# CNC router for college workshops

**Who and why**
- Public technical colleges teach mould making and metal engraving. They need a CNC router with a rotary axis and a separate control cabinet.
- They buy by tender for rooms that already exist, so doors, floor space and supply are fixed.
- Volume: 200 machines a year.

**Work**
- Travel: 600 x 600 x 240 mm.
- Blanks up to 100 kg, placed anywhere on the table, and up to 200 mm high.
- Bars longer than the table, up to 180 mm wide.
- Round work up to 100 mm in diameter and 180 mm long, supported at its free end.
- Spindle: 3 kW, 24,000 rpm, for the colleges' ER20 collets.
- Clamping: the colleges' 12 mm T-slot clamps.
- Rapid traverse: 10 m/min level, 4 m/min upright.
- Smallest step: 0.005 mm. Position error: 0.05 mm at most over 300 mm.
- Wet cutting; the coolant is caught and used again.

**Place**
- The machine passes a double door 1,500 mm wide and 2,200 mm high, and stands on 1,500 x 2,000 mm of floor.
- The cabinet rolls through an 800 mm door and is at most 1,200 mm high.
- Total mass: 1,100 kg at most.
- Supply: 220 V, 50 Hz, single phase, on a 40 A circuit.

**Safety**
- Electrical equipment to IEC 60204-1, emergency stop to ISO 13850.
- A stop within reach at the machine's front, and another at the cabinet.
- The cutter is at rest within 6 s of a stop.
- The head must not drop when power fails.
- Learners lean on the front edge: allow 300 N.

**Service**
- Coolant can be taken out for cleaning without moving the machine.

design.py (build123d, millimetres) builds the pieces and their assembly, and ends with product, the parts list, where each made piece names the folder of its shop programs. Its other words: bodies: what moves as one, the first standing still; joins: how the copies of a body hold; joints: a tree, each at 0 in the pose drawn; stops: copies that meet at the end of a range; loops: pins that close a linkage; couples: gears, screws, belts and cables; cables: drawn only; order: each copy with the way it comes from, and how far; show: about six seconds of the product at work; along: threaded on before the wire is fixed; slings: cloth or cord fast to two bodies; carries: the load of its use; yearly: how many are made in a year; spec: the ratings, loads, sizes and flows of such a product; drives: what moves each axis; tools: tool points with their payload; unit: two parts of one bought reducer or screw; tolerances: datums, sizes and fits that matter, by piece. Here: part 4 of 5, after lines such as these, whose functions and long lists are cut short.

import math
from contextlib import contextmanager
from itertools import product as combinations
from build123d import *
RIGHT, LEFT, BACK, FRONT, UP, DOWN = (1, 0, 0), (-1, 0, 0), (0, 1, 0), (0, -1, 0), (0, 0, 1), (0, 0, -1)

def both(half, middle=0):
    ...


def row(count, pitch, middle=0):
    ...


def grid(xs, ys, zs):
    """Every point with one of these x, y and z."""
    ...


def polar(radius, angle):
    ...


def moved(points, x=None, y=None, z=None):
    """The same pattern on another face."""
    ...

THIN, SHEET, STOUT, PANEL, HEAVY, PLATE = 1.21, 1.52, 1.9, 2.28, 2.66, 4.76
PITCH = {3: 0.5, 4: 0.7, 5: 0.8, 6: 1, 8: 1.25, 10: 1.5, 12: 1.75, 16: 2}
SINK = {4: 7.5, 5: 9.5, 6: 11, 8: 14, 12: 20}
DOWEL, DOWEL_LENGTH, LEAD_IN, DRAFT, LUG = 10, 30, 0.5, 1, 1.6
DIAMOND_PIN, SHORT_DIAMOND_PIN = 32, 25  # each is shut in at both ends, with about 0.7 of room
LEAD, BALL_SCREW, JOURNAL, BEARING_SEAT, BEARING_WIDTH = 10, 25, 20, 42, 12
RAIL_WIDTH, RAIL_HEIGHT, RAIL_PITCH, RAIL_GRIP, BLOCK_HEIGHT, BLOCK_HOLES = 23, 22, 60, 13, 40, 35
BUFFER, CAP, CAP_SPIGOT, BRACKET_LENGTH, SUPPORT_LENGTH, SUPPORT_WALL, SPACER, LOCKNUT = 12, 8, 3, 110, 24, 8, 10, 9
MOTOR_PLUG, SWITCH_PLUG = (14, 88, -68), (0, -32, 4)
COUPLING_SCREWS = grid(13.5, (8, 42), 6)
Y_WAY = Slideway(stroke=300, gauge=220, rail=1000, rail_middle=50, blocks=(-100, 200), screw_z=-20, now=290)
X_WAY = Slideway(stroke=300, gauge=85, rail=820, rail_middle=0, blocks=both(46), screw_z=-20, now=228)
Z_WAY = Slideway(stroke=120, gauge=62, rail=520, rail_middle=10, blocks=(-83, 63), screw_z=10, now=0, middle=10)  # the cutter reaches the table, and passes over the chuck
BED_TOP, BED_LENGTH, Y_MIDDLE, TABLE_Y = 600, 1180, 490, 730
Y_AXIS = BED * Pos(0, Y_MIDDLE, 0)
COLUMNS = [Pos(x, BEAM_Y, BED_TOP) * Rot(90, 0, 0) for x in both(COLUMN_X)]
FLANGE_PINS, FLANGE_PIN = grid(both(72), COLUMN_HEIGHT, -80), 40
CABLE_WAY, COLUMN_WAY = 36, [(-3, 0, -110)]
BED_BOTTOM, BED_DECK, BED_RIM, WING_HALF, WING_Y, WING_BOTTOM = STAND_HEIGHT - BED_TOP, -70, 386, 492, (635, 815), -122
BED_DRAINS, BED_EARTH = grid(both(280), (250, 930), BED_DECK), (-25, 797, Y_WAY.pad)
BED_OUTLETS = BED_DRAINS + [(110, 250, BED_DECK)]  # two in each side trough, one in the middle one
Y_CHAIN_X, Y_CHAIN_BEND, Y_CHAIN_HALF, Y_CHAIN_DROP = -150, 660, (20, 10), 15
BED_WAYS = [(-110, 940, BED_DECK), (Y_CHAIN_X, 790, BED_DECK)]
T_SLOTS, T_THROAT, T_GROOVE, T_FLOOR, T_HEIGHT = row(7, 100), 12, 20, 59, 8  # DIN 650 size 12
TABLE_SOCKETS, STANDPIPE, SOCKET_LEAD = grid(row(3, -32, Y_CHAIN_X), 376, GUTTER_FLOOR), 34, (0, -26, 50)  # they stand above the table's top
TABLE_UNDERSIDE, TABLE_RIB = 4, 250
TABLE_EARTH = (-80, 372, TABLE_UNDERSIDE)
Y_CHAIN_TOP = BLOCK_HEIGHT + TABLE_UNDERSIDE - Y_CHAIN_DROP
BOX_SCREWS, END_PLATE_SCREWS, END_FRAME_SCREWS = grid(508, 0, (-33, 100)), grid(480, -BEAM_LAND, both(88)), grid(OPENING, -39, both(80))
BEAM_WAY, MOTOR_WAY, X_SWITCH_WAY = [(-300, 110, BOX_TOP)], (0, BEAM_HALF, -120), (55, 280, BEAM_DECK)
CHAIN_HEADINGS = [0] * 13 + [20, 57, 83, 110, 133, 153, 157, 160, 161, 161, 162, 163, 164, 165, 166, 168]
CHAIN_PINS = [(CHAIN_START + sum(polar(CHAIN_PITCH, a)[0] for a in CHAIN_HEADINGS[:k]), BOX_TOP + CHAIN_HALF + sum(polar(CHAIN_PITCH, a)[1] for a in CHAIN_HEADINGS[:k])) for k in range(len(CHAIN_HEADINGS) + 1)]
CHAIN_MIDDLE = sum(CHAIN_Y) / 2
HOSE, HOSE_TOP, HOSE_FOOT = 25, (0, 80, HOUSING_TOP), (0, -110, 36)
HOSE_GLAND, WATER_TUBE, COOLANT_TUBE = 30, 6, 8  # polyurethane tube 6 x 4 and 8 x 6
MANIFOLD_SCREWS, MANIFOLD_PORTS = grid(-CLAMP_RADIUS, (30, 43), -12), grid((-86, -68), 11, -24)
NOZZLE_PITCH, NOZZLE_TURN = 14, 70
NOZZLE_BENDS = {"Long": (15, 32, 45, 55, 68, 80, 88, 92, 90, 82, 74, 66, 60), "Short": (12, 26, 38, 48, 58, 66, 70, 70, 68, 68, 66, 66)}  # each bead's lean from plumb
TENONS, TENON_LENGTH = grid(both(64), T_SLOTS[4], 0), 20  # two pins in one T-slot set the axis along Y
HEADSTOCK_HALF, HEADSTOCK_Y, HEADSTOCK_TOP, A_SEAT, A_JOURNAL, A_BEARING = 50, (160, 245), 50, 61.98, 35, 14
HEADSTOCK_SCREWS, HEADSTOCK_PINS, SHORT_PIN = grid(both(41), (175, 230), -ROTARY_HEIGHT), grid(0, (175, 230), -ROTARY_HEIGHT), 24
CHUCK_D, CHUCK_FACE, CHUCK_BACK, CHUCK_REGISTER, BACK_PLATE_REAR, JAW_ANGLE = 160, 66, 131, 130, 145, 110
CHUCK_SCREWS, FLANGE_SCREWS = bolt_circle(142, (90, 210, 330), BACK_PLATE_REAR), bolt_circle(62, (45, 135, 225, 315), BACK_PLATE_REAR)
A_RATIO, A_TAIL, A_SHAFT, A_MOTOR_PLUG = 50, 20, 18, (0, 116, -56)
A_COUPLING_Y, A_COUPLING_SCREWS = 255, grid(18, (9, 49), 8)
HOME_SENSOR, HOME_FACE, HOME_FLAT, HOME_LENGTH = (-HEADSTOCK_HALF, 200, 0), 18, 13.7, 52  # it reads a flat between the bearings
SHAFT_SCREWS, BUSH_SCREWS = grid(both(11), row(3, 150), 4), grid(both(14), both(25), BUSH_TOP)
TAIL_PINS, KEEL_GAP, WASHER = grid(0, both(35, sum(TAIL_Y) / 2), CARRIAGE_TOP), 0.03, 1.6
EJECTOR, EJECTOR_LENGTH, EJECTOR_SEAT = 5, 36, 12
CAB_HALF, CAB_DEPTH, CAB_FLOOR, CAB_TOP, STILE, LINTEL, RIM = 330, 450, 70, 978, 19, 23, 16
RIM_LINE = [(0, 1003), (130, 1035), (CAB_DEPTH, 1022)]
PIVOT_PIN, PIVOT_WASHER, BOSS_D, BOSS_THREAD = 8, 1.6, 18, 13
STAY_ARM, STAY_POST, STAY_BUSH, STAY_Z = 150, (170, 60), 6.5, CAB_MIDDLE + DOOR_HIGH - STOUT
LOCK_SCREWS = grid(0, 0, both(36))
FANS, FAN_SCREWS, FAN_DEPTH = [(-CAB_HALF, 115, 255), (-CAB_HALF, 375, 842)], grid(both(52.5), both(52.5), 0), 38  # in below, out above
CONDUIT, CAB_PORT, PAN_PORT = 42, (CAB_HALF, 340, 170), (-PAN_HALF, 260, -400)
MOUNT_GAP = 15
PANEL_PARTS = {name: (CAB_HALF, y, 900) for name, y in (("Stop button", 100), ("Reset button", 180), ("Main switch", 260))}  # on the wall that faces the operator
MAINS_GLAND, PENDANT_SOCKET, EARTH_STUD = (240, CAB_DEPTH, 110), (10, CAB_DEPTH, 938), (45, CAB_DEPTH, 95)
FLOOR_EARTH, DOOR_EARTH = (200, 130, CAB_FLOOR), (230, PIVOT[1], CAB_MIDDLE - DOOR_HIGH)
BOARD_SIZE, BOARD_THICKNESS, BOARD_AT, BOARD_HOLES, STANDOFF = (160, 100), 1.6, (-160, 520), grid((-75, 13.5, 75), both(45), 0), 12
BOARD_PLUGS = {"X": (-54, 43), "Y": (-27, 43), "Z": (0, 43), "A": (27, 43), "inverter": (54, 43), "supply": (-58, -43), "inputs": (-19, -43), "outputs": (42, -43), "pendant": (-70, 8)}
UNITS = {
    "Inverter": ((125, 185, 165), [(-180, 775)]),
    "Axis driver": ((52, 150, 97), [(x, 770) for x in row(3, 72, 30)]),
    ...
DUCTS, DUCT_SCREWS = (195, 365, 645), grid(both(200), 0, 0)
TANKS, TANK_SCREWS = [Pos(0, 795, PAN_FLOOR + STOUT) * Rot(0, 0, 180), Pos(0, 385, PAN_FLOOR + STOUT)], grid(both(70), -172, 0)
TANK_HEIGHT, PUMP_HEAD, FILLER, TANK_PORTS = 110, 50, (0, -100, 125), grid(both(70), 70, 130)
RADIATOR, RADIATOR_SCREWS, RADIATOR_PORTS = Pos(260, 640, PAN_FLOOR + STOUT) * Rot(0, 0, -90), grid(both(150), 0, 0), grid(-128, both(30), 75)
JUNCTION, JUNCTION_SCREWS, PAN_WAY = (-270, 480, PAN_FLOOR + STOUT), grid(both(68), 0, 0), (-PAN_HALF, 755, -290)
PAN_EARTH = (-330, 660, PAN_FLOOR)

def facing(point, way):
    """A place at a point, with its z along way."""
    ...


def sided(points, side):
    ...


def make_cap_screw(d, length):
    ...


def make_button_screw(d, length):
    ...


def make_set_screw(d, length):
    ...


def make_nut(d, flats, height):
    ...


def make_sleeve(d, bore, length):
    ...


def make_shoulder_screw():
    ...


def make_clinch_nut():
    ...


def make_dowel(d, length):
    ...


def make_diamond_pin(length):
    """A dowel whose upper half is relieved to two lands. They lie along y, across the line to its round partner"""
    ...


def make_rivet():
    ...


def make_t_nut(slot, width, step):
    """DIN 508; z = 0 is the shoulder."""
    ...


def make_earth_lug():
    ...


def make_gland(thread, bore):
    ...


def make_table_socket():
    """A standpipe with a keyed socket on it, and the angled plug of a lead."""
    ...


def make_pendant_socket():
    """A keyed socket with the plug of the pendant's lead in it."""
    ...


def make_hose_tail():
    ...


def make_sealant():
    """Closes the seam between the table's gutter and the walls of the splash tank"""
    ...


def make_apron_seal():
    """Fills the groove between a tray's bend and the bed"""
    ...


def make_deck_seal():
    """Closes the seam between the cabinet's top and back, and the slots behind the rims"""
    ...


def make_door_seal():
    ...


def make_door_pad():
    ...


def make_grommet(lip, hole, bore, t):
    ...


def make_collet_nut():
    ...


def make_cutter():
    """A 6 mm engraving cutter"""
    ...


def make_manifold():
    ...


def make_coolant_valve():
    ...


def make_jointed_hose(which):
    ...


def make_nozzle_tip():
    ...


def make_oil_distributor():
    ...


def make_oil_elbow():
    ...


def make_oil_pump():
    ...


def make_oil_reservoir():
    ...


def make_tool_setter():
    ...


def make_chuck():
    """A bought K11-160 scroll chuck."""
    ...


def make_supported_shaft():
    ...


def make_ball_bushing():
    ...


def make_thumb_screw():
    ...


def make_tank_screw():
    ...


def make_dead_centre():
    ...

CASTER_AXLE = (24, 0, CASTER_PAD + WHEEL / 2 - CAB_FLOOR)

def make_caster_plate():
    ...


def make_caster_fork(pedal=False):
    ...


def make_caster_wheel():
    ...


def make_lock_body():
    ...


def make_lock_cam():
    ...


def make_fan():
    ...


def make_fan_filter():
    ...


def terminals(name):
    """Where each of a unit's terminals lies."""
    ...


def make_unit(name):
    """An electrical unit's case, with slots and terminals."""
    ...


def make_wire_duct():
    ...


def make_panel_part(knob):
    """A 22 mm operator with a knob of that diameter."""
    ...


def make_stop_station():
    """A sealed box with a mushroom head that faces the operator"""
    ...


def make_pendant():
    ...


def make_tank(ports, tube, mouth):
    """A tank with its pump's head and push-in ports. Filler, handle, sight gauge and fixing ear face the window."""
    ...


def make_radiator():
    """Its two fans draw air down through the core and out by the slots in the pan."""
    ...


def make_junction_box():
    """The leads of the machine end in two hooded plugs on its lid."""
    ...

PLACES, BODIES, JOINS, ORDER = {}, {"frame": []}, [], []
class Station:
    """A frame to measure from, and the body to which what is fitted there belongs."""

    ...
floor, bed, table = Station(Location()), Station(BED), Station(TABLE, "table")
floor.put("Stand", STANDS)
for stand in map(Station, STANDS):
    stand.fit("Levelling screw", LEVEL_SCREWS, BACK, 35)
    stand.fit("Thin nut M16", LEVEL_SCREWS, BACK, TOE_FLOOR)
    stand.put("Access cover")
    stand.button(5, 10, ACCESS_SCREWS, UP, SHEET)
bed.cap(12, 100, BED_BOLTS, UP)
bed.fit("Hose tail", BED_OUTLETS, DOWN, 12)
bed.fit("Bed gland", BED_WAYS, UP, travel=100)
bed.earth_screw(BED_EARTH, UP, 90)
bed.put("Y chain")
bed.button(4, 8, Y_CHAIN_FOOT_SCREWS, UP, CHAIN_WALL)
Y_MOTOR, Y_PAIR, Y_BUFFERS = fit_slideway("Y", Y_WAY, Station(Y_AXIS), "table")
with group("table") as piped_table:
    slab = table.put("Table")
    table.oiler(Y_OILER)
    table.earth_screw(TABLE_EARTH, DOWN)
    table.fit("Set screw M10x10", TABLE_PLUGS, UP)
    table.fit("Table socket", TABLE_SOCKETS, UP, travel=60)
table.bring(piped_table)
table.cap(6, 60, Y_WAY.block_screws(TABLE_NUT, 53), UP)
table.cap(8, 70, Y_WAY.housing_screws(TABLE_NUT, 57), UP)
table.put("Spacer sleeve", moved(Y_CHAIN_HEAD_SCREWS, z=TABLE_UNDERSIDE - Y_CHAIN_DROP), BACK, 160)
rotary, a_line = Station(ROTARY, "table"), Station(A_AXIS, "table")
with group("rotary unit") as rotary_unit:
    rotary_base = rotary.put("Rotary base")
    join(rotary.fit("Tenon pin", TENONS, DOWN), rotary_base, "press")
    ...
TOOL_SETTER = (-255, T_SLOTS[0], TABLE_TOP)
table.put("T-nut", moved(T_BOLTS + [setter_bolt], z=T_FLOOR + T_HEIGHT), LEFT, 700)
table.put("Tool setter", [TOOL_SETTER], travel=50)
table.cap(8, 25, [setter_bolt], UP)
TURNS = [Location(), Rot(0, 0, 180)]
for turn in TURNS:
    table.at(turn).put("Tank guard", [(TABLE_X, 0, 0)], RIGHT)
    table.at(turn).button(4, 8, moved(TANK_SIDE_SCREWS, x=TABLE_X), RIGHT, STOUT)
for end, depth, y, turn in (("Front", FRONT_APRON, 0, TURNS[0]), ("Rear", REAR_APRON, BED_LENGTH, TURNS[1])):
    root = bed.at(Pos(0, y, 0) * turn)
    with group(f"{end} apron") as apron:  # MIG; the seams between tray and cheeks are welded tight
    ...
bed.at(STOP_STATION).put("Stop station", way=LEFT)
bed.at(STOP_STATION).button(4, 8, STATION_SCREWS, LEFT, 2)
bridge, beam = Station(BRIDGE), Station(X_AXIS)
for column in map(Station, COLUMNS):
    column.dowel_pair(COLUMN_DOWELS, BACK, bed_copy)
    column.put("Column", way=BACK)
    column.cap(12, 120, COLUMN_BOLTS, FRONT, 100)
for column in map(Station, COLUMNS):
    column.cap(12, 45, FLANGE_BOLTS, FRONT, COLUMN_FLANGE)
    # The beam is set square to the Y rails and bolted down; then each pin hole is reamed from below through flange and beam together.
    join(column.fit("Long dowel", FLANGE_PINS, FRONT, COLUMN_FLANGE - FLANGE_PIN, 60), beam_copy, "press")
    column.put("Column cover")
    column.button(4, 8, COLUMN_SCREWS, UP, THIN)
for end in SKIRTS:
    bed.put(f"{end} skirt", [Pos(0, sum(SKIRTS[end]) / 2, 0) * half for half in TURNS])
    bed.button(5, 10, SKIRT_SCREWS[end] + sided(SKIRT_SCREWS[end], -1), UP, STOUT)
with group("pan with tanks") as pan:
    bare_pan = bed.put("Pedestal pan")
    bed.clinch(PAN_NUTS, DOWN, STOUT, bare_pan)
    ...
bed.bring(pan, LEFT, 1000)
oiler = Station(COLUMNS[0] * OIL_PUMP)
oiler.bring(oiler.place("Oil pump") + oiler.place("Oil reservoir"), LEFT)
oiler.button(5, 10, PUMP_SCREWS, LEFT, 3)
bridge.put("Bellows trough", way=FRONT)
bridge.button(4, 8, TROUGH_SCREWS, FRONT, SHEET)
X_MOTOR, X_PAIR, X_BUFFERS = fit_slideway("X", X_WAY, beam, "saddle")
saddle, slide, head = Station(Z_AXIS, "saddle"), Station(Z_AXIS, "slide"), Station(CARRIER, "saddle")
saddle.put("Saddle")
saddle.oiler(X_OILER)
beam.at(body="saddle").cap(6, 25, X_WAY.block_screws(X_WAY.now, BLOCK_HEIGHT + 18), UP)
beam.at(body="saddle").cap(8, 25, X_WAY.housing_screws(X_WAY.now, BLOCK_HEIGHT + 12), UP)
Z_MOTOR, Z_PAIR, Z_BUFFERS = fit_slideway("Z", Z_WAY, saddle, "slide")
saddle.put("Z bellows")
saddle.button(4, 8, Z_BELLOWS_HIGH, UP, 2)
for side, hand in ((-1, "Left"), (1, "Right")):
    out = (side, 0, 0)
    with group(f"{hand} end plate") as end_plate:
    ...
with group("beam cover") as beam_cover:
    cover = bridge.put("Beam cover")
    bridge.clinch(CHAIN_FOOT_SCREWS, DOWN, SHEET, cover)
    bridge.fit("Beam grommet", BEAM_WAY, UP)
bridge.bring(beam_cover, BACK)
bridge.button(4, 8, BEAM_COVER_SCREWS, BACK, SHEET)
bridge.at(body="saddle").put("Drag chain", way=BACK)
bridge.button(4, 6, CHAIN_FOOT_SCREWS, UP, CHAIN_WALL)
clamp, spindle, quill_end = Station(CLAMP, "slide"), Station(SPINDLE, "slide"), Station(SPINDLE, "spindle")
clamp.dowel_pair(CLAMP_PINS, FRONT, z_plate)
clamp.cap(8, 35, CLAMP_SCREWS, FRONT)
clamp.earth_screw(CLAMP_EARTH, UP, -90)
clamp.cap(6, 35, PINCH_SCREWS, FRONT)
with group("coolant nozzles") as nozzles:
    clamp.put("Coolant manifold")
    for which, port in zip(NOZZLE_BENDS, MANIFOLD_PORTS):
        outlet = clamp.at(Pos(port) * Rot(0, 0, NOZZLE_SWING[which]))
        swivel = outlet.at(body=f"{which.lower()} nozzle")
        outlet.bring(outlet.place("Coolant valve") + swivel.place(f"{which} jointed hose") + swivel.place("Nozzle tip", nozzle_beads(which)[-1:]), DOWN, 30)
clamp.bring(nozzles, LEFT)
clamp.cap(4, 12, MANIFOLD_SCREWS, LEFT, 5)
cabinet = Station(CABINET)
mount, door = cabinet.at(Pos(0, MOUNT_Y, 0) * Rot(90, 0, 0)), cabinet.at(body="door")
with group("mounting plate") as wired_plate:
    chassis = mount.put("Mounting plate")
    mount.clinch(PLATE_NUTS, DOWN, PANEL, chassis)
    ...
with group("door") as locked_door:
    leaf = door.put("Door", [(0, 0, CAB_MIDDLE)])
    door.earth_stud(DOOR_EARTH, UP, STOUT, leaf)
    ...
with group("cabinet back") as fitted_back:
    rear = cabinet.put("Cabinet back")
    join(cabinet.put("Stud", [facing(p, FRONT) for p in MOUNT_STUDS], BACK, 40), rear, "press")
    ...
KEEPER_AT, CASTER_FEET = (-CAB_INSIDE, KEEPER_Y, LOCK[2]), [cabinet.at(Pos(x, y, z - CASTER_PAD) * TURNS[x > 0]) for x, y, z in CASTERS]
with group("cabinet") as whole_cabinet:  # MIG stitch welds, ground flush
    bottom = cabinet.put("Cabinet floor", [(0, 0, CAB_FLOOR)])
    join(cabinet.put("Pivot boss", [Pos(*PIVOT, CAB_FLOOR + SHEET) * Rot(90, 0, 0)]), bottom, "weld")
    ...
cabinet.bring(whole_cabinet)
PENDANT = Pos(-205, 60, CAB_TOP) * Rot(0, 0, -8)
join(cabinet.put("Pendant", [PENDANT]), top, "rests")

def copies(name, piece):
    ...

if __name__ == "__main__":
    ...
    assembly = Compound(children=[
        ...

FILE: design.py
        *copies("Collet nut", make_collet_nut()),  # Collet nut
        *copies("Cutter", make_cutter()),  # Cutter
        *copies("Coolant manifold", make_manifold()),  # Coolant manifold
        *copies("Coolant valve", make_coolant_valve()),  # Coolant valve
        *copies("Long jointed hose", make_jointed_hose("Long")),  # Long jointed hose
        *copies("Short jointed hose", make_jointed_hose("Short")),  # Short jointed hose
        *copies("Nozzle tip", make_nozzle_tip()),  # Nozzle tip
        *copies("Oil distributor", make_oil_distributor()),  # Oil distributor
        *copies("Oil elbow", make_oil_elbow()),  # Oil elbow
        *copies("Port seal", make_sleeve(10, 7, 2)),  # Port seal
        *copies("Oil pump", make_oil_pump()),  # Oil pump
        *copies("Oil reservoir", make_oil_reservoir()),  # Oil reservoir
        *copies("Tool setter", make_tool_setter()),  # Tool setter
        *copies("Chuck", make_chuck()),  # Chuck
        *copies("Supported shaft", make_supported_shaft()),  # Supported shaft
        *copies("Ball bushing", make_ball_bushing()),  # Ball bushing
        *copies("Thumb screw", make_thumb_screw()),  # Thumb screw
        *copies("Dead centre", make_dead_centre()),  # Dead centre
        *copies("Lock T-nut", make_t_nut(10, 15, 6)),  # Lock T-nut
        *copies("T-nut", make_t_nut(12, 18, 7)),  # T-nut
        *copies("Caster plate", make_caster_plate()),  # Caster plate
        *copies("Caster fork", make_caster_fork()),  # Caster fork
        *copies("Caster wheel", make_caster_wheel()),  # Caster wheel
        *copies("Braked caster plate", make_caster_plate()),  # Braked caster plate
        *copies("Braked caster fork", make_caster_fork(pedal=True)),  # Braked caster fork
        *copies("Braked caster wheel", make_caster_wheel()),  # Braked caster wheel
        *copies("Lock body", make_lock_body()),  # Lock body
        *copies("Lock cam", make_lock_cam()),  # Lock cam
        *copies("Fan", make_fan()),  # Fan
        *copies("Fan filter", make_fan_filter()),  # Fan filter
        *copies("Inverter", make_unit("Inverter")),  # Inverter
        *copies("Axis driver", make_unit("Axis driver")),  # Axis driver
        *copies("Rotary driver", make_unit("Rotary driver")),  # Rotary driver
        *copies("Motor supply", make_unit("Motor supply")),  # Motor supply
        *copies("Control supply", make_unit("Control supply")),  # Control supply
        *copies("Breaker", make_unit("Breaker")),  # Breaker
        *copies("Mains filter", make_unit("Mains filter")),  # Mains filter
        *copies("Contactor", make_unit("Contactor")),  # Contactor
        *copies("Safety relay", make_unit("Safety relay")),  # Safety relay
        *copies("Brake resistor", make_unit("Brake resistor")),  # Brake resistor
        *copies("Terminal strip", make_unit("Terminal strip")),  # Terminal strip
        *copies("Wire duct", make_wire_duct()),  # Wire duct
        *copies("Stop button", make_panel_part(40)),  # Stop button
        *copies("Stop station", make_stop_station()),  # Stop station
        *copies("Reset button", make_panel_part(24)),  # Reset button
        *copies("Main switch", make_panel_part(34)),  # Main switch
        *copies("Pendant", make_pendant()),  # Pendant
        *copies("Pendant socket", make_pendant_socket()),  # Pendant socket
        *copies("Water tank", make_tank(2, WATER_TUBE, 52)),  # Water tank
        *copies("Coolant tank", make_tank(1, COOLANT_TUBE, 96)),  # Coolant tank
        *copies("Tank screw", make_tank_screw()),  # Tank screw
        *copies("Radiator", make_radiator()),  # Radiator
        *copies("Hose tail", make_hose_tail()),  # Hose tail
        *copies("Sealant", make_sealant()),  # Sealant
        *copies("Apron seal", make_apron_seal()),  # Apron seal
        *copies("Deck seal", make_deck_seal()),  # Deck seal
        *copies("Door seal", make_door_seal()),  # Door seal
        *copies("Hole plug M6", make_sleeve(SINK[6] + 0.4, 0, 17)),  # Hole plug M6
        *copies("Hole plug M8", make_sleeve(SINK[8] + 0.4, 0, 11)),  # Hole plug M8
        *copies("Junction box", make_junction_box()),  # Junction box
        *copies("Conduit fitting", make_gland(48, CONDUIT)),  # Conduit fitting
        *copies("Hose fitting", make_gland(HOSE_GLAND, HOSE)),  # Hose fitting
        *copies("Mains gland", make_gland(25, 15)),  # Mains gland
        *copies("Bed gland", make_gland(25, 20)),  # Bed gland
        *copies("Table socket", make_table_socket()),  # Table socket
        *copies("Gland nut M22", make_nut(22, 28, 5)),  # Gland nut M22
        *copies("Gland nut M25", make_nut(25, 32, 5)),  # Gland nut M25
        *copies("Gland nut M30", make_nut(30, 36, 5)),  # Gland nut M30
        *copies("Gland nut M48", make_nut(48, 54, 5)),  # Gland nut M48
        *copies("Pan grommet", make_grommet(52, 48, 40, STOUT)),  # Pan grommet
        *copies("Beam grommet", make_grommet(52, 48, 40, SHEET)),  # Beam grommet
        *copies("Door pad", make_door_pad()),  # Door pad
        *copies("Shoulder screw", make_shoulder_screw()),  # Shoulder screw
        *copies("Thin nut M16", make_nut(16, 24, 8)),  # Thin nut M16
        *copies("Spacer sleeve", make_sleeve(12, 6.3, MOUNT_GAP)),  # Spacer sleeve
        *copies("Pivot washer", make_sleeve(16, 8.4, PIVOT_WASHER)),  # Pivot washer
        *copies("Standoff", make_sleeve(4.2, 3, STANDOFF)),  # Standoff
        *copies("Stud", make_sleeve(6, 0, 30)),  # Stud
        *copies("Stay stud", make_sleeve(6, 0, 16)),  # Stay stud
        *copies("Stay bush", make_sleeve(PIVOT_PIN, 6.1, STAY_BUSH)),  # Stay bush
        *copies("Washer M6", make_sleeve(12, 6.4, WASHER)),  # Washer M6
        *copies("Washer M8", make_sleeve(16, 8.4, WASHER)),  # Washer M8
        *copies("Earth stud", make_sleeve(6, 0, 16)),  # Earth stud
        *copies("Earth lug", make_earth_lug()),  # Earth lug
        *copies("Nut M6", make_nut(6, 10, 5.2)),  # Nut M6
        *copies("Clinch nut M4", make_clinch_nut()),  # Clinch nut M4
        *copies("Dowel", make_dowel(DOWEL, DOWEL_LENGTH)),  # Dowel
        *copies("Diamond pin", make_diamond_pin(DIAMOND_PIN)),  # Diamond pin
        *copies("Short diamond pin", make_diamond_pin(SHORT_DIAMOND_PIN)),  # Short diamond pin
        *copies("Short dowel", make_dowel(DOWEL, SHORT_PIN)),  # Short dowel
        *copies("Long dowel", make_dowel(DOWEL, FLANGE_PIN)),  # Long dowel
        *copies("Tenon pin", make_dowel(T_THROAT, TENON_LENGTH)),  # Tenon pin
        *copies("Ejector pin", make_dowel(EJECTOR, EJECTOR_LENGTH)),  # Ejector pin
        *copies("Rivet", make_rivet()),  # Rivet
        *copies("Levelling screw", make_set_screw(16, 35)),  # Levelling screw
        *copies("Button screw M4x6", make_button_screw(4, 6)),  # Button screw M4x6
        *copies("Button screw M4x8", make_button_screw(4, 8)),  # Button screw M4x8
        *copies("Button screw M4x10", make_button_screw(4, 10)),  # Button screw M4x10
        *copies("Button screw M4x16", make_button_screw(4, 16)),  # Button screw M4x16
        *copies("Button screw M4x25", make_button_screw(4, 25)),  # Button screw M4x25
        *copies("Button screw M5x10", make_button_screw(5, 10)),  # Button screw M5x10
        *copies("Button screw M5x12", make_button_screw(5, 12)),  # Button screw M5x12
        *copies("Button screw M6x12", make_button_screw(6, 12)),  # Button screw M6x12
        *copies("Cap screw M3x6", make_cap_screw(3, 6)),  # Cap screw M3x6
        *copies("Cap screw M3x12", make_cap_screw(3, 12)),  # Cap screw M3x12
        *copies("Cap screw M4x12", make_cap_screw(4, 12)),  # Cap screw M4x12
        *copies("Cap screw M4x20", make_cap_screw(4, 20)),  # Cap screw M4x20
        *copies("Cap screw M5x12", make_cap_screw(5, 12)),  # Cap screw M5x12
        *copies("Cap screw M5x16", make_cap_screw(5, 16)),  # Cap screw M5x16
        *copies("Cap screw M5x25", make_cap_screw(5, 25)),  # Cap screw M5x25
        *copies("Cap screw M6x10", make_cap_screw(6, 10)),  # Cap screw M6x10
        *copies("Cap screw M6x20", make_cap_screw(6, 20)),  # Cap screw M6x20
        *copies("Cap screw M6x25", make_cap_screw(6, 25)),  # Cap screw M6x25
        *copies("Cap screw M6x30", make_cap_screw(6, 30)),  # Cap screw M6x30
        *copies("Cap screw M6x35", make_cap_screw(6, 35)),  # Cap screw M6x35
        *copies("Cap screw M6x60", make_cap_screw(6, 60)),  # Cap screw M6x60
        *copies("Cap screw M8x12", make_cap_screw(8, 12)),  # Cap screw M8x12
        *copies("Cap screw M8x25", make_cap_screw(8, 25)),  # Cap screw M8x25
        *copies("Cap screw M8x35", make_cap_screw(8, 35)),  # Cap screw M8x35
        *copies("Cap screw M8x70", make_cap_screw(8, 70)),  # Cap screw M8x70
        *copies("Cap screw M8x90", make_cap_screw(8, 90)),  # Cap screw M8x90
        *copies("Cap screw M12x45", make_cap_screw(12, 45)),  # Cap screw M12x45
        *copies("Cap screw M12x100", make_cap_screw(12, 100)),  # Cap screw M12x100
        *copies("Cap screw M12x120", make_cap_screw(12, 120)),  # Cap screw M12x120
        *copies("Set screw M4x6", make_set_screw(4, 6)),  # Set screw M4x6
        *copies("Set screw M10x10", make_set_screw(10, 10)),  # Set screw M10x10
    ])


# ---------------------------------------------------------------- product

IRON, DC01, S235, C45, STAINLESS, ALLOY, ACETAL = "cast iron", "steel DC01", "mild steel S235", "steel C45", "stainless steel 304", "aluminium 6061-T6", "acetal (POM)"
WHITE, PALE, DARK, CLOTH = "#e4e4e0 paint", "#dcdfe1 paint", "#33363d paint", "#18181b plastic"
BLACK, GREY, ORANGE, RUBBER, BLACKENED = "black plastic", "grey plastic", "#ee8a3c plastic", "black rubber", "blackened steel"
X_STEPPER = "closed-loop stepper motor 86x118, 8.5 N m, 6 A, 1000-line encoder, M17 socket"
Y_STEPPER = "closed-loop stepper motor 86x156, 12 N m, 6 A, 1000-line encoder, M17 socket"
Z_STEPPER = "closed-loop stepper motor 86x118, 8.5 N m, 6 A, encoder, spring brake 24 V 4 N m, M17 socket"
A_STEPPER = "closed-loop stepper motor 57x56, 1.2 N m, 3 A, IP65, with strain wave reducer size 20, 50:1"
SPINDLE_MOTOR = "water-cooled spindle motor D100, 220 V 3 kW, 24000 rpm, ER20"
COOLANT_LINE, LUBRICATOR = "jointed coolant line 1/4 with valve and nozzle", "lubrication pump 24 V 12 W, 0.3 l"
CASTER, BRAKED_CASTER, CAM_LOCK = "swivel castor 50 with plate", "swivel castor 50 with plate and brake", "cabinet cam lock with detent"
SCREW_STANDARDS = {"Cap": "ISO4762", "Button": "ISO7380", "Set": "ISO4026"}


def made(material, finish, **more):
    return {"material": material, "finish": finish, **more}


def bought(what, finish, material, grams=None, **more):
    return {"bought": what, "finish": finish, "material": material, **({"grams": grams} if grams else {}), **more}


def threads(points, way, d, length, pitch=None, male=False):
    return [{"male": male, "d": d, "pitch": pitch or PITCH[d], "from": list(p), "to": list(Vector(p) + Vector(way) * length)} for p in points]


PIECES = {
    "Left bellows": bought("pleated cloth bellows, X left", CLOTH, "fabric", threads=threads(sided(END_FRAME_SCREWS, -1), RIGHT, 4, 5)),
    "Right bellows": bought("pleated cloth bellows, X right", CLOTH, "fabric", threads=threads(sided(END_FRAME_SCREWS, 1), LEFT, 4, 5)),
    "Z bellows": bought("pleated cloth bellows, Z", CLOTH, "fabric"),
    "Front way cover": bought("pleated cloth bellows with stainless scales, Y front", "#8d8580 paint", "fabric"),
    "Rear way cover": bought("pleated cloth bellows with stainless scales, Y rear", "#8d8580 paint", "fabric"),
    "Drag chain": bought("drag chain 30x50, pitch 38, with end brackets", "#45454a plastic", "PA6", flexible=True),
    "Stand": made(IRON, PALE),
    "Access cover": made(DC01, WHITE),
    "Pedestal pan": made(DC01, WHITE),
    "Bed": made(IRON, DARK),
    "Front apron tray": made(DC01, WHITE),
    "Rear apron tray": made(DC01, WHITE),
    "Front left cheek": made(DC01, WHITE),
    "Front right cheek": made(DC01, WHITE),
    "Rear left cheek": made(DC01, WHITE),
    "Rear right cheek": made(DC01, WHITE),
    "Apron rib": made(DC01, WHITE),
    "Front runner": made(S235, WHITE),
    "Rear runner": made(S235, WHITE),
    "Apron panel": made(DC01, WHITE),
    "Clamp bar": made(S235, BLACKENED),
    "Front skirt": made(DC01, WHITE),
    "Rear skirt": made(DC01, WHITE),
    "Table": made(IRON, "steel"),
    "Tank end": made(STAINLESS, "stainless steel"),
    "Tank guard": made(STAINLESS, "stainless steel"),
    "Gate strip": made(STAINLESS, "stainless steel"),
    "Column": made(IRON, DARK),
    "Column cover": made(DC01, WHITE),
    "Beam": made(IRON, DARK),
    "Beam cover": made(DC01, WHITE),
    "Bellows trough": made(DC01, WHITE),
    "Left end plate": made(DC01, WHITE),
    "Right end plate": made(DC01, WHITE),
    "Left box wrap": made(DC01, WHITE),
    "Right box wrap": made(DC01, WHITE),
    "Left box face": made(DC01, WHITE),
    "Right box face": made(DC01, WHITE),
    "Motor bracket": made(ALLOY, "aluminium"),
    "Bearing cap": made(ALLOY, "aluminium"),
    "Floating support": made(C45, BLACKENED),
    "Nut housing": made(IRON, "cast iron"),
    "Z nut housing": made(IRON, "cast iron"),
    "Bearing spacer": made(C45, BLACKENED),
    "Saddle": made(IRON, "cast iron"),
    "Z plate": made(IRON, "steel"),
    "Z housing": made(DC01, WHITE),
    "Z housing hood": made(DC01, WHITE),
    "Z housing lid": made(DC01, WHITE),
    "Spindle clamp": made("aluminium 6063-T6", "#66696f paint"),
    "Hose holder": made(STAINLESS, "stainless steel"),
    "Rotary base": made(ALLOY, "aluminium"),
    "Headstock": made(ALLOY, DARK),
    "Rotary spindle": made(C45, "steel"),
    "Back plate": made(C45, "steel"),
    "Lantern": made(ALLOY, DARK),
    "Tail carriage": made(ALLOY, DARK),
    "Tail body": made(IRON, "#4fbfa8 paint"),
    "Quill": made(C45, "steel", threads=threads([(0, 0, 0)], BACK, 10, 27)),
    "Feed screw": made(C45, "steel", threads=threads([(0, 9, 0)], BACK, 10, 41, male=True)),
    "Tail cap": made(C45, BLACKENED),
    "Handwheel": made(ALLOY, "aluminium"),
    "Cabinet left side": made(DC01, WHITE),
    "Cabinet right side": made(DC01, WHITE),
    "Cabinet top": made(DC01, WHITE),
    "Cabinet floor": made(DC01, WHITE),
    "Cabinet back": made(DC01, WHITE),
    "Rim cap": made(DC01, WHITE),
    "Rim liner": made(DC01, WHITE),
    "Caster pad": made(S235, WHITE),
    "Pivot boss": made(S235, WHITE),
    "Lock keeper": made(DC01, WHITE),
    "Door": made(DC01, WHITE),
    "Door stay": made(S235, BLACKENED),
    "Mounting plate": made("galvanised steel DX51D", "zinc steel"),
    "Interface board": made("FR4", "green plastic"),
    "X rail": bought("profile rail HGR25 x 820", "steel", "steel"),
    "Y rail": bought("profile rail HGR25 x 1000", "steel", "steel"),
    "Z rail": bought("profile rail HGR25 x 520", "steel", "steel"),
    "Guide block": bought("linear guide block HGH25CA with wipers", "steel", "steel", 510, threads=threads(grid(both(BLOCK_HOLES / 2), both(BLOCK_HOLES / 2), BLOCK_HEIGHT), DOWN, 6, 9)),
    "Long ball screw": bought("ball screw DFU2510 x 890, ends machined", "steel", "steel", threads=threads(grid(0, (X_WAY.support - 31, X_WAY.bracket + 35), 0), BACK, JOURNAL, 12, 1, male=True)),
    "Long ball nut": bought("ball screw DFU2510 x 890, ends machined", "steel", "steel"),
    "Short ball screw": bought("ball screw DFU2510 x 530, ends machined", "steel", "steel", threads=threads(grid(0, (Z_WAY.support - 31, Z_WAY.bracket + 35), 0), BACK, JOURNAL, 12, 1, male=True)),
    "Short ball nut": bought("ball screw DFU2510 x 530, ends machined", "steel", "steel"),
    "Thrust bearing inner ring": bought("angular contact ball bearing 7004 20x42x12", "steel", "steel"),
    "Thrust bearing outer ring": bought("angular contact ball bearing 7004 20x42x12", "steel", "steel"),
    "Rotary bearing inner ring": bought("ball bearing 6007-2RS 35x62x14", "steel", "steel"),
    "Rotary bearing outer ring": bought("ball bearing 6007-2RS 35x62x14", "steel", "steel"),
    "Floating bearing inner ring": {"bought": "BEARING 6004"},
    "Floating bearing outer ring": {"bought": "BEARING 6004"},
    "Locknut M20": bought("self-locking locknut KMK4 M20x1", BLACKENED, "steel", threads=threads([(0, 0, 0)], BACK, JOURNAL, LOCKNUT, 1)),
    "Locknut M35": bought("self-locking locknut KMK7 M35x1.5", BLACKENED, "steel", threads=threads([(0, 0, 0)], BACK, A_JOURNAL, LOCKNUT, 1.5)),
    "Buffer": bought("self-adhesive buffer ring 38x29x12", RUBBER, "rubber NBR"),
    "Coupling": bought("flexible clamp coupling D40 L50, bores 15 and 14 with keyway", "aluminium", "aluminium", 150, threads=threads(moved(COUPLING_SCREWS, z=-0.75), DOWN, 5, 11)),
    "X motor": bought(X_STEPPER, "black paint", "steel", 2600),
    "X rotor": bought(X_STEPPER, "steel", "steel", 1300),
    "Y motor": bought(Y_STEPPER, "black paint", "steel", 3400),
    "Y rotor": bought(Y_STEPPER, "steel", "steel", 2000),
    "Z motor": bought(Z_STEPPER, "black paint", "steel", 3500),
    "Z rotor": bought(Z_STEPPER, "steel", "steel", 1300),
    "A motor": bought(A_STEPPER, "black paint", "steel", 1500),
    "A rotor": bought(A_STEPPER, "steel", "steel", 340),
    "A output": bought(A_STEPPER, "steel", "steel", 200),
    "A coupling": bought("backlash-free clamp coupling D55 L58, 60 N m, bores 20 and 18", "aluminium", "aluminium", 280, threads=threads(moved(A_COUPLING_SCREWS, z=-0.75), DOWN, 6, 15)),
    "Home sensor": bought("inductive proximity sensor 24 V NPN, M8x1 with stop collar, senses 2 mm, IP67, with plug", "stainless steel", STAINLESS, 15, threads=threads([(0, 0, 0)], UP, 8, HEADSTOCK_HALF - HOME_FACE, 1, male=True)),
    "Limit switch": bought("inductive proximity sensor 24 V NPN, 18x36, senses 4 mm, with M8 plug", "#e0b020 plastic", "ABS", 20),
    "Y chain": bought("drag chain 15x30, R38, with end brackets", "#45454a plastic", "PA6", flexible=True),
    "Spindle body": bought(SPINDLE_MOTOR, "stainless steel", "steel", 6400),
    "Spindle cap": bought(SPINDLE_MOTOR, "#3f8fe0 paint", "aluminium", 600),
    "Spindle shaft": bought(SPINDLE_MOTOR, "steel", "steel", 2800, threads=threads([(0, 0, -80)], UP, 25, 16, 1.5, male=True)),
    "Collet": bought("spring collet ER20, 6 mm", "steel", "spring steel"),
    "Collet nut": bought("collet nut ER20 M25x1.5", "steel", "steel", threads=threads([(0, 0, -68)], DOWN, 25, 14, 1.5)),
    "Cutter": bought("carbide engraving cutter 6x60", "steel", "steel"),
    "Coolant manifold": bought("coolant manifold, two outlets G1/8", "brass", "brass", threads=threads(MANIFOLD_PORTS, UP, 9.73, 9, 0.907)),
    "Coolant valve": bought(COOLANT_LINE, ORANGE, ACETAL, threads=threads([(0, 0, 0)], UP, 9.73, 7, 0.907, male=True)),
    "Long jointed hose": bought(COOLANT_LINE, "#23268c plastic", ACETAL),
    "Short jointed hose": bought(COOLANT_LINE, "#23268c plastic", ACETAL),
    "Nozzle tip": bought(COOLANT_LINE, ORANGE, ACETAL),
    "Oil distributor": bought("oil distributor, five metered outlets", "black paint", "aluminium"),
    "Oil elbow": bought("oil line elbow M6 for 4 mm tube", "brass", "brass", threads=threads([(0, 0, 0)], DOWN, 6, 6, male=True)),
    "Port seal": bought("sealing ring 7x10x2 for a guide block's top oil port", RUBBER, "rubber NBR"),
    "Oil pump": bought(LUBRICATOR, BLACK, "ABS", 900),
    "Oil reservoir": bought(LUBRICATOR, "#a9a9a2 plastic", "PC"),
    "Tool setter": bought("tool length sensor 24 V", "stainless steel", "steel", 450),
    "Chuck": bought("three-jaw chuck K11-160, with inside and outside jaws", "steel", "steel", 8800, threads=threads(moved(CHUCK_SCREWS, y=CHUCK_BACK), FRONT, 8, 15)),
    "Supported shaft": bought("supported shaft SBR12 x 360", "steel", "steel", 560),
    "Ball bushing": bought("open linear ball bushing SBR12LUU", "aluminium", "aluminium", 170, threads=threads(BUSH_SCREWS, DOWN, 5, 11)),
    "Thumb screw": bought("knurled thumb screw DIN 653 M5x12, brass tip", BLACKENED, "steel", threads=threads([(0, 0, 0)], UP, 5, 12, male=True)),
    "Dead centre": bought("dead centre, short MT2", "steel", "steel"),
    "Lock T-nut": bought("T-slot nut DIN 508 M8x10", BLACKENED, "steel", threads=threads([(0, 0, 6)], DOWN, 8, 12)),
    "T-nut": bought("T-slot nut DIN 508 M8x12", BLACKENED, "steel", threads=threads([(0, 0, 7)], DOWN, 8, 14)),
    "Caster plate": bought(CASTER, "black paint", "steel"),
    "Caster fork": bought(CASTER, "black paint", "steel"),
    "Caster wheel": bought(CASTER, BLACK, "PA6"),
    "Braked caster plate": bought(BRAKED_CASTER, "black paint", "steel"),
    "Braked caster fork": bought(BRAKED_CASTER, "black paint", "steel"),
    "Braked caster wheel": bought(BRAKED_CASTER, BLACK, "PA6"),
    "Lock body": bought(CAM_LOCK, "black paint", "zinc", threads=threads(LOCK_SCREWS, FRONT, 4, 5.5)),
    "Lock cam": bought(CAM_LOCK, "zinc steel", "steel"),
    "Fan": bought("fan 120x38, 24 V 9 W", BLACK, "PBT-GF30", threads=threads(FAN_SCREWS, DOWN, 4, FAN_DEPTH)),
    "Fan filter": bought("filter grille for a 120 fan", BLACK, "ABS"),
    "Inverter": bought("inverter 220 V 3 kW, 0 to 400 Hz, 14 A, with brake chopper and fault relay", GREY, "ABS", 2600),
    "Axis driver": bought("closed-loop stepper driver 80 V 8 A, with alarm output", BLACK, "ABS", 580),
    "Rotary driver": bought("closed-loop stepper driver 80 V 4.2 A, with alarm output", BLACK, "ABS", 280),
    "Motor supply": bought("power supply 220 V to 60 V 1000 W", "aluminium", "aluminium", 1200),
    "Control supply": bought("power supply 220 V to 24 V 200 W", "aluminium", "aluminium", 500),
    "Breaker": bought("circuit breaker, two poles, C40", GREY, "ABS", 220),
    "Mains filter": bought("mains filter 250 V 40 A", "aluminium", "aluminium", 350),
    "Contactor": bought("contactor, three poles, 40 A, coil 24 V, with mirror contact", GREY, "ABS", 400),
    "Safety relay": bought("two-channel safety relay 24 V, contacts 8 A, one delayed by 5 s", "#e0b020 plastic", "PA6", 350),
    "Brake resistor": bought("aluminium-clad brake resistor, 70 ohm, 5 kJ a stop", "aluminium", "aluminium", 300),
    "Terminal strip": bought("terminal strip, 21 ways, with fuse and earth terminals", GREY, "ABS", 350),
    "Wire duct": bought("slotted wiring duct 25x40", GREY, "PVC"),
    "Stop button": bought("emergency stop switch 22 mm, twist release, 2 NC", "red plastic", "PA6", threads=threads([(0, 0, 0)], DOWN, 22, 12, 1.5, male=True)),
    "Stop station": bought("emergency stop switch in a box, IP65, twist release, 2 NC", "red plastic", "PC", 160),
    "Reset button": bought("push switch 22 mm, 1 NO", "green plastic", "PA6", threads=threads([(0, 0, 0)], DOWN, 22, 12, 1.5, male=True)),
    "Main switch": bought("rotary main switch 22 mm, two poles, 40 A", BLACK, "PA6", threads=threads([(0, 0, 0)], DOWN, 22, 12, 1.5, male=True)),
    "Pendant": bought("handheld four-axis DSP controller", BLACK, "ABS", 300),
    "Pendant socket": bought("panel socket M30, 31 poles, with ribbon tail and plug", BLACK, "PA6", threads=threads([(0, 0, 0)], DOWN, 30, 10, 1.5, male=True)),
    "Water tank": bought("spindle water tank 9 l with diaphragm pump 24 V 30 W, 2 l/min, and flow switch", "#3a6fb0 plastic", "HDPE", 1800),
    "Coolant tank": bought("coolant tank 9 l with strainer and diaphragm pump 24 V 48 W, 5 l/min", GREY, "HDPE", 1800),
    "Tank screw": bought("knurled thumb screw DIN 464 M4x8", "zinc steel", "steel", threads=threads([(0, 0, 0)], DOWN, 4, 8, male=True)),
    "Radiator": bought("water radiator 240 with two fans 24 V 8 W", "black paint", "aluminium", 750),
    "Hose tail": bought("hose tail M16x1.5 for 13 mm hose", "brass", "brass", threads=threads([(0, 0, 0)], DOWN, 16, 10, 1.5, male=True)),
    "Sealant": bought("polyurethane sealant", "grey rubber", "rubber"),
    "Apron seal": bought("polyurethane sealant, bead of 6", "grey rubber", "rubber"),
    "Deck seal": bought("polyurethane sealant, white", "white rubber", "rubber"),
    "Door seal": bought("self-adhesive lip strip 9.5x3.4", RUBBER, "rubber NBR"),
    "Hole plug M6": bought("rubber plug for a hole of 11, 17 long", "grey rubber", "rubber NBR"),
    "Hole plug M8": bought("rubber plug for a hole of 14, 11 long", "grey rubber", "rubber NBR"),
    "Junction box": bought("junction box with glands and plug-in terminals", GREY, "ABS", 1100),
    "Conduit fitting": bought("conduit gland M48", BLACK, "PA6", threads=threads([(0, 0, 0)], DOWN, 48, 8, 1.5, male=True)),
    "Hose fitting": bought("conduit gland M30", BLACK, "PA6", threads=threads([(0, 0, 0)], DOWN, 30, 8, 1.5, male=True)),
    "Mains gland": bought("cable gland M25", BLACK, "PA6", threads=threads([(0, 0, 0)], DOWN, 25, 8, 1.5, male=True)),
    "Bed gland": bought("cable gland M25 with split insert for several leads, IP68", BLACK, "PA6", threads=threads([(0, 0, 0)], DOWN, 25, 8, 1.5, male=True)),
    "Table socket": bought("socket on a standpipe M16, IP67, with angled plug and captive cap", "stainless steel", STAINLESS, 70, threads=threads([(0, 0, 0)], DOWN, 16, 8, 1.5, male=True)),
    "Pan grommet": bought("grommet 48 for 2 mm", RUBBER, "rubber"),
    "Beam grommet": bought("grommet 48 for 1.5 mm", RUBBER, "rubber"),
    "Door pad": bought("self-adhesive foam pad 18x50x5", RUBBER, "foam"),
    "Shoulder screw": bought("shoulder screw ISO 7379 8x10, M6", BLACKENED, "steel", threads=threads([(0, 0, 0)], DOWN, 6, 11, male=True)),
    "Thin nut M16": {"bought": "ISO4035 M16"},
    "Spacer sleeve": bought("spacer sleeve 12x6.3x15", "zinc steel", "steel"),
    "Pivot washer": {"bought": "NYLON M8"},
    "Standoff": {"bought": "STANDOFF M3x12"},
    "Stud": {"bought": "STUD M6x30"},
    "Stay stud": {"bought": "STUD M6x16"},
    "Stay bush": bought("spacer sleeve 8x6.1x6.5", "zinc steel", "steel"),
    "Washer M6": {"bought": "ISO7089 M6"},
    "Washer M8": {"bought": "ISO7089 M8"},
    "Earth stud": {"bought": "STUD M6x16"},
    "Earth lug": bought("serrated earth ring lug M6", "brass", "brass"),
    "Nut M6": {"bought": "ISO4032 M6"},
    "Clinch nut M4": {"bought": "CLINCH M4"},
    "Dowel": {"bought": "ISO2338 10x30"},
    "Diamond pin": bought("hardened diamond locating pin 10 x 32, shank ground to p6, head 9.98", "steel", "steel"),
    "Short diamond pin": bought("hardened diamond locating pin 10 x 25, shank ground to p6, head 9.98", "steel", "steel"),
    "Short dowel": {"bought": "ISO2338 10x24"},
    "Long dowel": {"bought": "ISO2338 10x40"},
    "Tenon pin": {"bought": "ISO2338 12x20"},
    "Ejector pin": {"bought": "ISO2338 5x36"},
    "Rivet": {"bought": "RIVET 3x3.8"},
    "Levelling screw": {"bought": "ISO4026 M16x35"},
    **{f"Gland nut M{d}": bought(f"gland locknut M{d}x1.5", "zinc steel", "brass", threads=threads([(0, 0, 0)], UP, d, 5, 1.5)) for d in (22, 25, 30, 48)},
    **{name: {"bought": f"{SCREW_STANDARDS[name.split()[0]]} {name.split()[-1]}"} for name in PLACES if " screw M" in name},
}


def joint(name, kind, on, moves, station, at, axis, **more):
    return {"name": name, "type": kind, "on": on, "moves": moves, "at": station.point(at), "axis": station.way(axis), **more}


# The slides' ranges run from buffer to buffer; the controller keeps to the 600 x 600 x 240 within them.
JOINTS, COUPLES, STOPS = [], [], []
for axis, way, base, on, carriage, sense, pair, buffers in (("Y", Y_WAY, Station(Y_AXIS), "frame", "table", 1, Y_PAIR, Y_BUFFERS), ("X", X_WAY, beam, "frame", "saddle", -1, X_PAIR, X_BUFFERS),
                                                            ("Z", Z_WAY, saddle, "saddle", "slide", 1, Z_PAIR, Z_BUFFERS)):
    JOINTS += [joint(axis, "slide", on, carriage, base, (0, way.now, RAIL_HEIGHT / 2), (0, sense, 0), range=sorted(sense * end for end in way.range)),
               joint(f"{axis} screw", "hinge", on, f"{axis} screw", base, (0, way.bracket + CAP_SPIGOT + BEARING_WIDTH, way.screw_z), (0, sense, 0))]
    COUPLES.append({"follows": f"{axis} screw", "drive": axis, "ratio": -360 / LEAD, "between": pair, "unit": True})
    STOPS += [{"joint": axis, "at": sense * end, "between": [pair[1], buffer]} for end, buffer in zip(way.range, buffers)]
# The nozzles are parked, bent out over the guard; they are turned forward before the head goes down.
# Each of their beads is a friction ball joint, by which they are aimed at the cutter. Only the first one turns here, so with
# the head right down they touch the left guard in the last 45 mm of X
NOZZLES_FORWARD = {"short nozzle": NOZZLE_TURN, "long nozzle": NOZZLE_TURN}
JOINTS[-2]["after"] = NOZZLES_FORWARD
for k, (which, port) in enumerate(zip(NOZZLE_BENDS, MANIFOLD_PORTS), 1):
    name = f"{which.lower()} nozzle"
    JOINTS.append(joint(name, "hinge", "slide", name, clamp.at(port), (0, 0, -30), UP, holds_by=[f"{which} jointed hose-1", f"Coolant valve-{k}"], range=[0, NOZZLE_TURN], after={"short nozzle": NOZZLE_TURN} if which == "Long" else {}))
for k, foot in enumerate(CASTER_FEET, 1):
    JOINTS += [joint(f"swivel {k}", "hinge", "frame", f"swivel {k}", foot, (0, 0, -6), UP), joint(f"wheel {k}", "hinge", f"swivel {k}", f"wheel {k}", foot, CASTER_AXLE, BACK)]


def laid(corners, d):
    """A cable's stops along straight runs, with bends of 3.5 diameters' radius between them."""
    runs = [b - a for (_, a), (_, b) in zip(corners, corners[1:])]
    stops = [(*corners[0], runs[0])]
    for (body, corner), a, b in zip(corners[1:], runs, runs[1:]):
        back = min(3.5 * d * math.tan(math.radians(a.get_angle(b)) / 2) + 1, 0.48 * a.length, 0.48 * b.length)
        stops += [(body, corner - a.normalized() * back, a), (body, corner + b.normalized() * back, b)]
    return [floor.at(body=body).stop(at, way) for body, at, way in stops + [(*corners[-1], runs[-1])]]


def lane(corners, k):
    """One of the eight ways that lie round the middle of a loom."""
    ways = [(b - a).normalized() for (_, a), (_, b) in zip(corners, corners[1:])]
    beside = [(corners[0][0], Plane(corners[0][1], z_dir=ways[0]).from_local_coords(polar(11, 45 * k)))]
    for (body, corner), a, b in zip(corners[1:], ways, ways[1:] + ways[-1:]):
        beside.append((body, beside[-1][1] + a * ((corner - beside[-1][1]).dot(a + b) / a.dot(a + b))))
    return beside


def cable(d, finish, corners=(), after=()):
    CABLES.append({"d": d, "finish": finish, "through": [*(laid(corners, d) if corners else ()), *after]})


def terminal(name, mark, copy=0):
    x, y, z = terminals(name)[mark]
    return x + UNITS[name][1][copy][0], y + UNITS[name][1][copy][1], z


def plug(name, dx=0):
    return BOARD_AT[0] + BOARD_PLUGS[name][0] + dx, BOARD_AT[1] + BOARD_PLUGS[name][1], STANDOFF - PANEL + BOARD_THICKNESS

def ducted(end, side=0):
    """From a terminal into the nearest duct, and on to that side of the mounting plate."""
    (x, y, z), k = end, len(CABLES)
    duct, level, bow = min(DUCTS, key=lambda v: abs(v - y)) + 4.2 * (k % 5 - 2), 8 + 4.2 * (k % 7), max(z + 30, 60)
    return mount.via(end, (x, y, bow), (x, duct, bow), (x, duct, level), *[(side * (283 + 4.2 * (k % 4)), duct, level)] * abs(side))


def wire(kind, a, b):
    side = 0 if ducted(a)[-1][1].Z == ducted(b)[-1][1].Z else 1 if a[0] + b[0] > 0 else -1
    cable(*kind, ducted(a, side) + ducted(b, side)[::-1])


def contact(name, dy, dz):
    """The last run to one of a panel switch's terminals."""
    return cabinet.at(PANEL_PARTS[name]).via((dz - 80, dy, -50), (dz - 80, dy, dz), (-40, dy, dz))


def switched(kind, end, name, dy, dz):
    """A wire from the mounting plate to a panel switch."""
    x, y, _ = PANEL_PARTS[name]
    cable(*kind, ducted(end, 1) + cabinet.via((x - 40 + dz, 300, 700 + dy), (x - 80 + dz, y + dy, 760)) + contact(name, dy, dz))


def plugged(station, way, k):
    """The last run into a limit switch's plug."""
    return station.at(Pos(way.switches[k]) * TURNS[1 - k] * Pos(SWITCH_PLUG)).via((0, -28, 0), (0, 0, 0))


def lug(station, point, way, t=0, turn=0):
    """The last run into an earth lug's barrel."""
    return station.at(facing(point, way) * Rot(0, 0, turn)).via((0, 40, t + 3), (0, 22, t + 3))


# Rails. 220 V, 32 A at full load, in 6 mm2 and switchgear of 40 A: cord, main switch, breaker, filter; from there to the 24 V supply,
#   through the first contactor to the 60 V supply, and through the second to the inverter (26 A).
# 60 V, 16 A: motor supply to the four stepper drivers.
# 24 V, 8 A: control supply to the terminal strip; from there to the fans and the safety relay, and through that and the first contactor's
#   third pole to the board, which has a 6.3 A fuse. 5 V, 0.5 A: the board's regulator, for the pendant and the drivers' inputs.
# Earth: the cord's goes to a stud on the back; from there wires run to the floor, the door, the terminal strip, the 60 V minus,
#   the pan, the bed, the table and the spindle clamp.
# Spindle: inverter, 14 A, screened 4 x 1.5 mm2. X, Y, Z motors and encoders: axis drivers, 8 A, 4 x 1 mm2 and three pairs;
#   the Z cable has a fourth pair from the board's brake relay. A motor and encoder: rotary driver, set to 3 A, 4 x 0.5 mm2 and three pairs.
# Six limit switches, A home sensor, tool setter and flow switch: the board's isolated inputs. Pumps and radiator fans: the board's relays.
# Ready loop: the four drivers' alarm outputs, which conduct while all is well, and the inverter's fault relay lie in series on the board.
#   A fault or the loss of 60 V opens the loop: the Z brake falls, the step pulses are cut, and the pendant ends the job.
# Either stop button opens both channels of the safety relay. That cuts drivers and board at once, so the Z brake falls and the inverter
#   brakes the spindle into its resistor; 5 s later it cuts the inverter. The reset button works only if both contactors have opened.
# All of the machine's cables pass the conduit to the junction box; those of the bridge rise in the left column.
CABLES = []
LIVE, NEUTRAL, EARTH, PLUS, MINUS = (4.8, "brown plastic"), (4.8, "blue plastic"), (3.6, "#9fc030 plastic"), (2.8, "red plastic"), (2.8, BLACK)
MAIN_EARTH, SIGNAL, TUBE = (4.8, EARTH[1]), (4, "grey rubber"), "white plastic"
OIL_LINE, STRIP = (4, TUBE), "Terminal strip"

# In the cabinet
x, y, z = MAINS_GLAND
cord = cabinet.via((x - 400, y + 130, 7.5), (x - 150, y + 130, 7.5), (x, y + 100, z), (x, y - 100, z))
cable(14.5, RUBBER, cord)
for kind, dx, (line, load), pole in ((LIVE, -5, "12", "L"), (NEUTRAL, 5, "34", "N")):
    cable(*kind, cord[-1:] + cabinet.via((x + dx, y - 150, z), (x + dx + 50, y - 190, z + 120), (x + dx + 50, y - 190, 650)) + contact("Main switch", dx, 5))
    switched(kind, terminal("Breaker", line), "Main switch", dx, -5)
    wire(kind, terminal("Breaker", load), terminal("Mains filter", pole))
    for to in (terminal("Contactor", line), terminal("Contactor", line, 1), terminal("Control supply", pole)):
        wire(kind, terminal("Mains filter", pole + "'"), to)
    for k, name in enumerate(("Motor supply", "Inverter")):
        wire(kind, terminal("Contactor", load, k), terminal(name, pole))
main_earth, floor_earth = cabinet.at(EARTH_STUD).via((0, -60, 40)) + lug(cabinet, EARTH_STUD, FRONT, SHEET), lug(cabinet, FLOOR_EARTH, UP, SHEET)
cable(*MAIN_EARTH, cord[-1:] + cabinet.via((x, y - 125, z), (x - 60, y - 125, z)) + main_earth)
cable(*MAIN_EARTH, ducted(terminal(STRIP, "PE1"))[:2] + main_earth)
cable(*EARTH, floor_earth[::-1] + main_earth)
cable(*EARTH, floor_earth[::-1] + cabinet.at(FLOOR_EARTH).via((30, 50, 60), (50, -20, 130)) + lug(door, DOOR_EARTH, UP, STOUT))
for k, name in enumerate(("Mains filter", "Inverter", "Motor supply", "Control supply"), 2):
    wire(MAIN_EARTH, terminal(STRIP, f"PE{k}"), terminal(name, "PE"))
wire(EARTH, terminal(STRIP, "PE6"), terminal("Motor supply", "-1"))
for mark in ("P+", "PB"):
    wire(PLUS, terminal("Inverter", mark), terminal("Brake resistor", mark))
DRIVERS = {"X": ("Axis driver", 0), "Y": ("Axis driver", 1), "Z": ("Axis driver", 2), "A": ("Rotary driver", 0)}
for kind, pole, dy in ((PLUS, "+", -3), (MINUS, "-", 3)):
    for k, (name, copy) in enumerate(DRIVERS.values()):
        wire(kind, terminal("Motor supply", f"{pole}{1 + k // 2}"), terminal(name, pole, copy))
    wire(kind, terminal("Control supply", pole), terminal(STRIP, pole + "5"))
    for k, (x, y, z) in enumerate(FANS, 1):
        cable(*kind, ducted(terminal(STRIP, f"{pole}{k}"), -1) + cabinet.via((x + 20, y + dy, z - 90), (x + 20, y + dy, z - 60)))
for axis, (name, copy) in DRIVERS.items():
    wire(SIGNAL, plug(axis), terminal(name, "signal", copy))
wire(SIGNAL, plug("inverter"), terminal("Inverter", "control"))

# The stop circuit: each channel runs through the cabinet's button, and from the terminal strip through the one on the apron
for channel, dy, out, back in ((1, -5, "S1", "S2"), (2, 5, "S3", "S4")):
    switched(PLUS, terminal("Safety relay", f"S{channel}1"), "Stop button", dy, 5)
    switched(PLUS, terminal(STRIP, out), "Stop button", dy, -5)
    wire(PLUS, terminal(STRIP, back), terminal("Safety relay", f"S{channel}2"))
switched(PLUS, terminal("Safety relay", "S33"), "Reset button", 5, 5)
switched(PLUS, terminal("Contactor", "21"), "Reset button", -5, -5)
wire(PLUS, terminal("Contactor", "22"), terminal("Contactor", "21", 1))
wire(PLUS, terminal("Contactor", "22", 1), terminal("Safety relay", "S34"))
for source, mark in (("+3", "A1"), ("+3", "13"), ("+4", "23"), ("+4", "37")):
    wire(PLUS, terminal(STRIP, source), terminal("Safety relay", mark))
wire(MINUS, terminal("Safety relay", "A2"), terminal(STRIP, "-4"))
for k, mark in enumerate(("14", "38")):
    wire(PLUS, terminal("Safety relay", mark), terminal("Contactor", "A1", k))
    wire(MINUS, terminal("Contactor", "A2", k), terminal(STRIP, "-3"))
wire(PLUS, terminal("Safety relay", "24"), terminal("Contactor", "5"))
wire(PLUS, terminal("Contactor", "6"), plug("supply", -1.75))
wire(MINUS, terminal(STRIP, "-4"), plug("supply", 1.75))

# The pendant: a 30-way ribbon from the board to the socket, and a 30-core lead from there over the rear rim
x, y, z = PENDANT_SOCKET
socket, handset, rim = mount.at(plug("pendant")), cabinet.at(PENDANT), RIM_LINE[-1][1]
cable(1, GREY, socket.via((0, 0, 0), (0, 0, 200), (0, 370, 200)) + cabinet.via((x, y - 70, z), (x, y - 10, z)))
cable(9, RUBBER, after=[cabinet.stop((x, y + 46, z), BACK), cabinet.stop((x, y + 88, z + 45), UP), cabinet.stop((x, y + 30, rim + 6), FRONT), cabinet.stop((x, y - 20, rim + 5), FRONT),
                        cabinet.stop((x - 130, y - 200, CAB_TOP + 5), (-2, -1, 0)), handset.stop((-104, 50, 10), FRONT), handset.stop((-90, 0, 19), RIGHT)])

# The conduit and what it carries
x, y, z = CAB_PORT
inlet, box_top = bed.at(PAN_PORT), bed.at(Pos(JUNCTION) * Pos(0, 0, 110))
CONDUIT_WAY = [cabinet.stop((x + 22, y, z), RIGHT), floor.stop((-846, -68, 150), (5, 1, -1)), floor.stop((-657, -103, 60), (2, 0, -1)), floor.stop((-575, -57, 23), (1, 1.3, 0)),
               floor.stop((-515, 72, 92), (0.5, 1.4, 0.9)), inlet.stop((-22, 0, 0), RIGHT)]
cable(CONDUIT, BLACK, after=CONDUIT_WAY)
for d, finish, end in ((9, RUBBER, terminal("Inverter", "motor")), *((8, RUBBER, terminal(name, "motor", copy)) for name, copy in DRIVERS.values()),
                       (6, RUBBER, plug("inputs")), (6, RUBBER, plug("outputs")), (6, RUBBER, terminal(STRIP, "S2")), (*EARTH, terminal(STRIP, "PE7"))):
    cable(d, finish, mount.via(end, (*end[:2], 215), (end[0], z, 215)) + cabinet.via((x - 80, y, z), (x - 20, y, z)),
          after=CONDUIT_WAY + laid(inlet.via((20, 0, 0), (110, 0, 0), (110, 70, -55), (110, 130, -55)), d))

# In the pedestal and the bed
water, coolant, radiator = (bed.at(at) for at in (*TANKS, RADIATOR))
pump_top = TANK_HEIGHT + PUMP_HEAD
for k, tank in enumerate((water, coolant)):
    cable(5, RUBBER, box_top.via((40, -20 * k, 0), (40, -20 * k, 135 + 15 * k)) + tank.via((0, 70, pump_top + 45 + 15 * k), (0, 70, pump_top)))
cable(5, RUBBER, box_top.via((30, 90, -98), (30, 112, -98)) + radiator.via((48, -60, 12)))
cable(*EARTH, box_top.via((45, 60, 0), (45, 60, 200)) + bed.at(BED_WAYS[1]).via((4, -6, -108), (4, -6, 38)) + lug(bed, BED_EARTH, UP, turn=90))
cable(*EARTH, box_top.via((-20, 90, -100), (-20, 240, -100)) + lug(bed, PAN_EARTH, UP, STOUT))
cable(WATER_TUBE, TUBE, radiator.at(RADIATOR_PORTS[0]).via((0, 0, 0), (0, 0, 130)) + water.at(TANK_PORTS[0]).via((0, 0, 75), (0, 0, 0)))
for drain, angle in zip(BED_OUTLETS, (198, 126, 342, 54, 270)):  # the coolant runs back from the bed's troughs; the hoses hang loose in the strainer
    cable(17, "clear", bed.at(drain).via((0, 0, -20), (0, 0, -130)) + coolant.at(FILLER).via((*polar(26, angle), 105), (*polar(26, angle), -10)))
riser, y_line = bed.at(BED_WAYS[0]), Station(Y_AXIS)
motor_plug = {axis: Station(PLACES[f"{axis} motor"][0], body).at(MOTOR_PLUG) for axis, body in (("X", "frame"), ("Y", "frame"), ("Z", "saddle"))}
cable(8, RUBBER, box_top.via((20, 30, 0), (20, 30, 210)) + riser.via((0, 5, -108), (0, 5, 55)) + motor_plug["Y"].via((0, 0, -45), (0, 0, 0)))
for k in range(2):
    cable(*SIGNAL, box_top.via((30 + 5 * k, 30, 0), (30 + 5 * k, 30, 210)) + riser.via((6 * k - 3, -5, -108), (6 * k - 3, -5, 52), (20, -70, 5), (45, -215, 5)) + plugged(y_line, Y_WAY, k))


def through_y_chain(dx, hole):
    """From under the bed, through that hole of the gland, to the chain's end under the table."""
    low, high = BED_DECK + Y_CHAIN_HALF[1], Y_CHAIN_TOP - Y_CHAIN_HALF[1]
    radius = (high - low) / 2 / math.cos(math.radians(22.5))
    bend = [(Y_CHAIN_X + dx, Y_CHAIN_BEND - u, (low + high) / 2 + v) for u, v in (polar(radius, a) for a in row(4, 45))]
    return bed.at(BED_WAYS[1]).via((*hole, -108), (*hole, 52), (dx, -40, 52), (dx, -62, Y_CHAIN_HALF[1])) + bed.via(*bend) + table.via((Y_CHAIN_X + dx, TABLE_RIB + 40, high - BLOCK_HEIGHT))


# The rotary motor, its home sensor and the tool setter plug in at the table's rear wall
table_leads = ((8, (0, 5.5), a_motor.at(A_MOTOR_PLUG).via((0, -95, -65), (0, 0, -65), (0, 0, 0))),
               (4, (-6.5, 2), a_line.at((-HOME_FACE - HOME_LENGTH, HOME_SENSOR[1], 0)).via((-16, 30, -130), (-16, 0, 0), (0, 0, 0))),
               (4, (-6, -3), table.at(TOOL_SETTER).via((-88, 615, 20), (-88, 540, -27), (-88, 90, -27), (-88, 45, 6), (-88, 10, 6), (-45, 10, 6))))
for k, (at, (d, hole, lead)) in enumerate(zip(TABLE_SOCKETS, table_leads)):
    cable(d, RUBBER, box_top.via((45, 30 + 10 * k, 0), (45, 30 + 10 * k, 200)) + through_y_chain(-6.5 * k, hole) + table.at(at).via((0, 0, -67), (0, 0, -8)))
    cable(d, RUBBER, table.at(at).at(SOCKET_LEAD).via((0, 0, 0), (0, -35, 0)) + lead)
cable(*EARTH, box_top.via((45, 70, 0), (45, 70, 200)) + through_y_chain(12, (-1, -7)) + lug(table, TABLE_EARTH, DOWN))

# Up the column, through the beam and the chain to the head
way_up, way_out = (Station(COLUMNS[0]).point(COLUMN_WAY[0]), bridge.point(BEAM_WAY[0]))
level, raised = BED_TOP + PAN_WAY[2], [(x, CHAIN_MIDDLE, z) for x, z in CHAIN_PINS[CHAIN_HEADINGS.count(0):]]
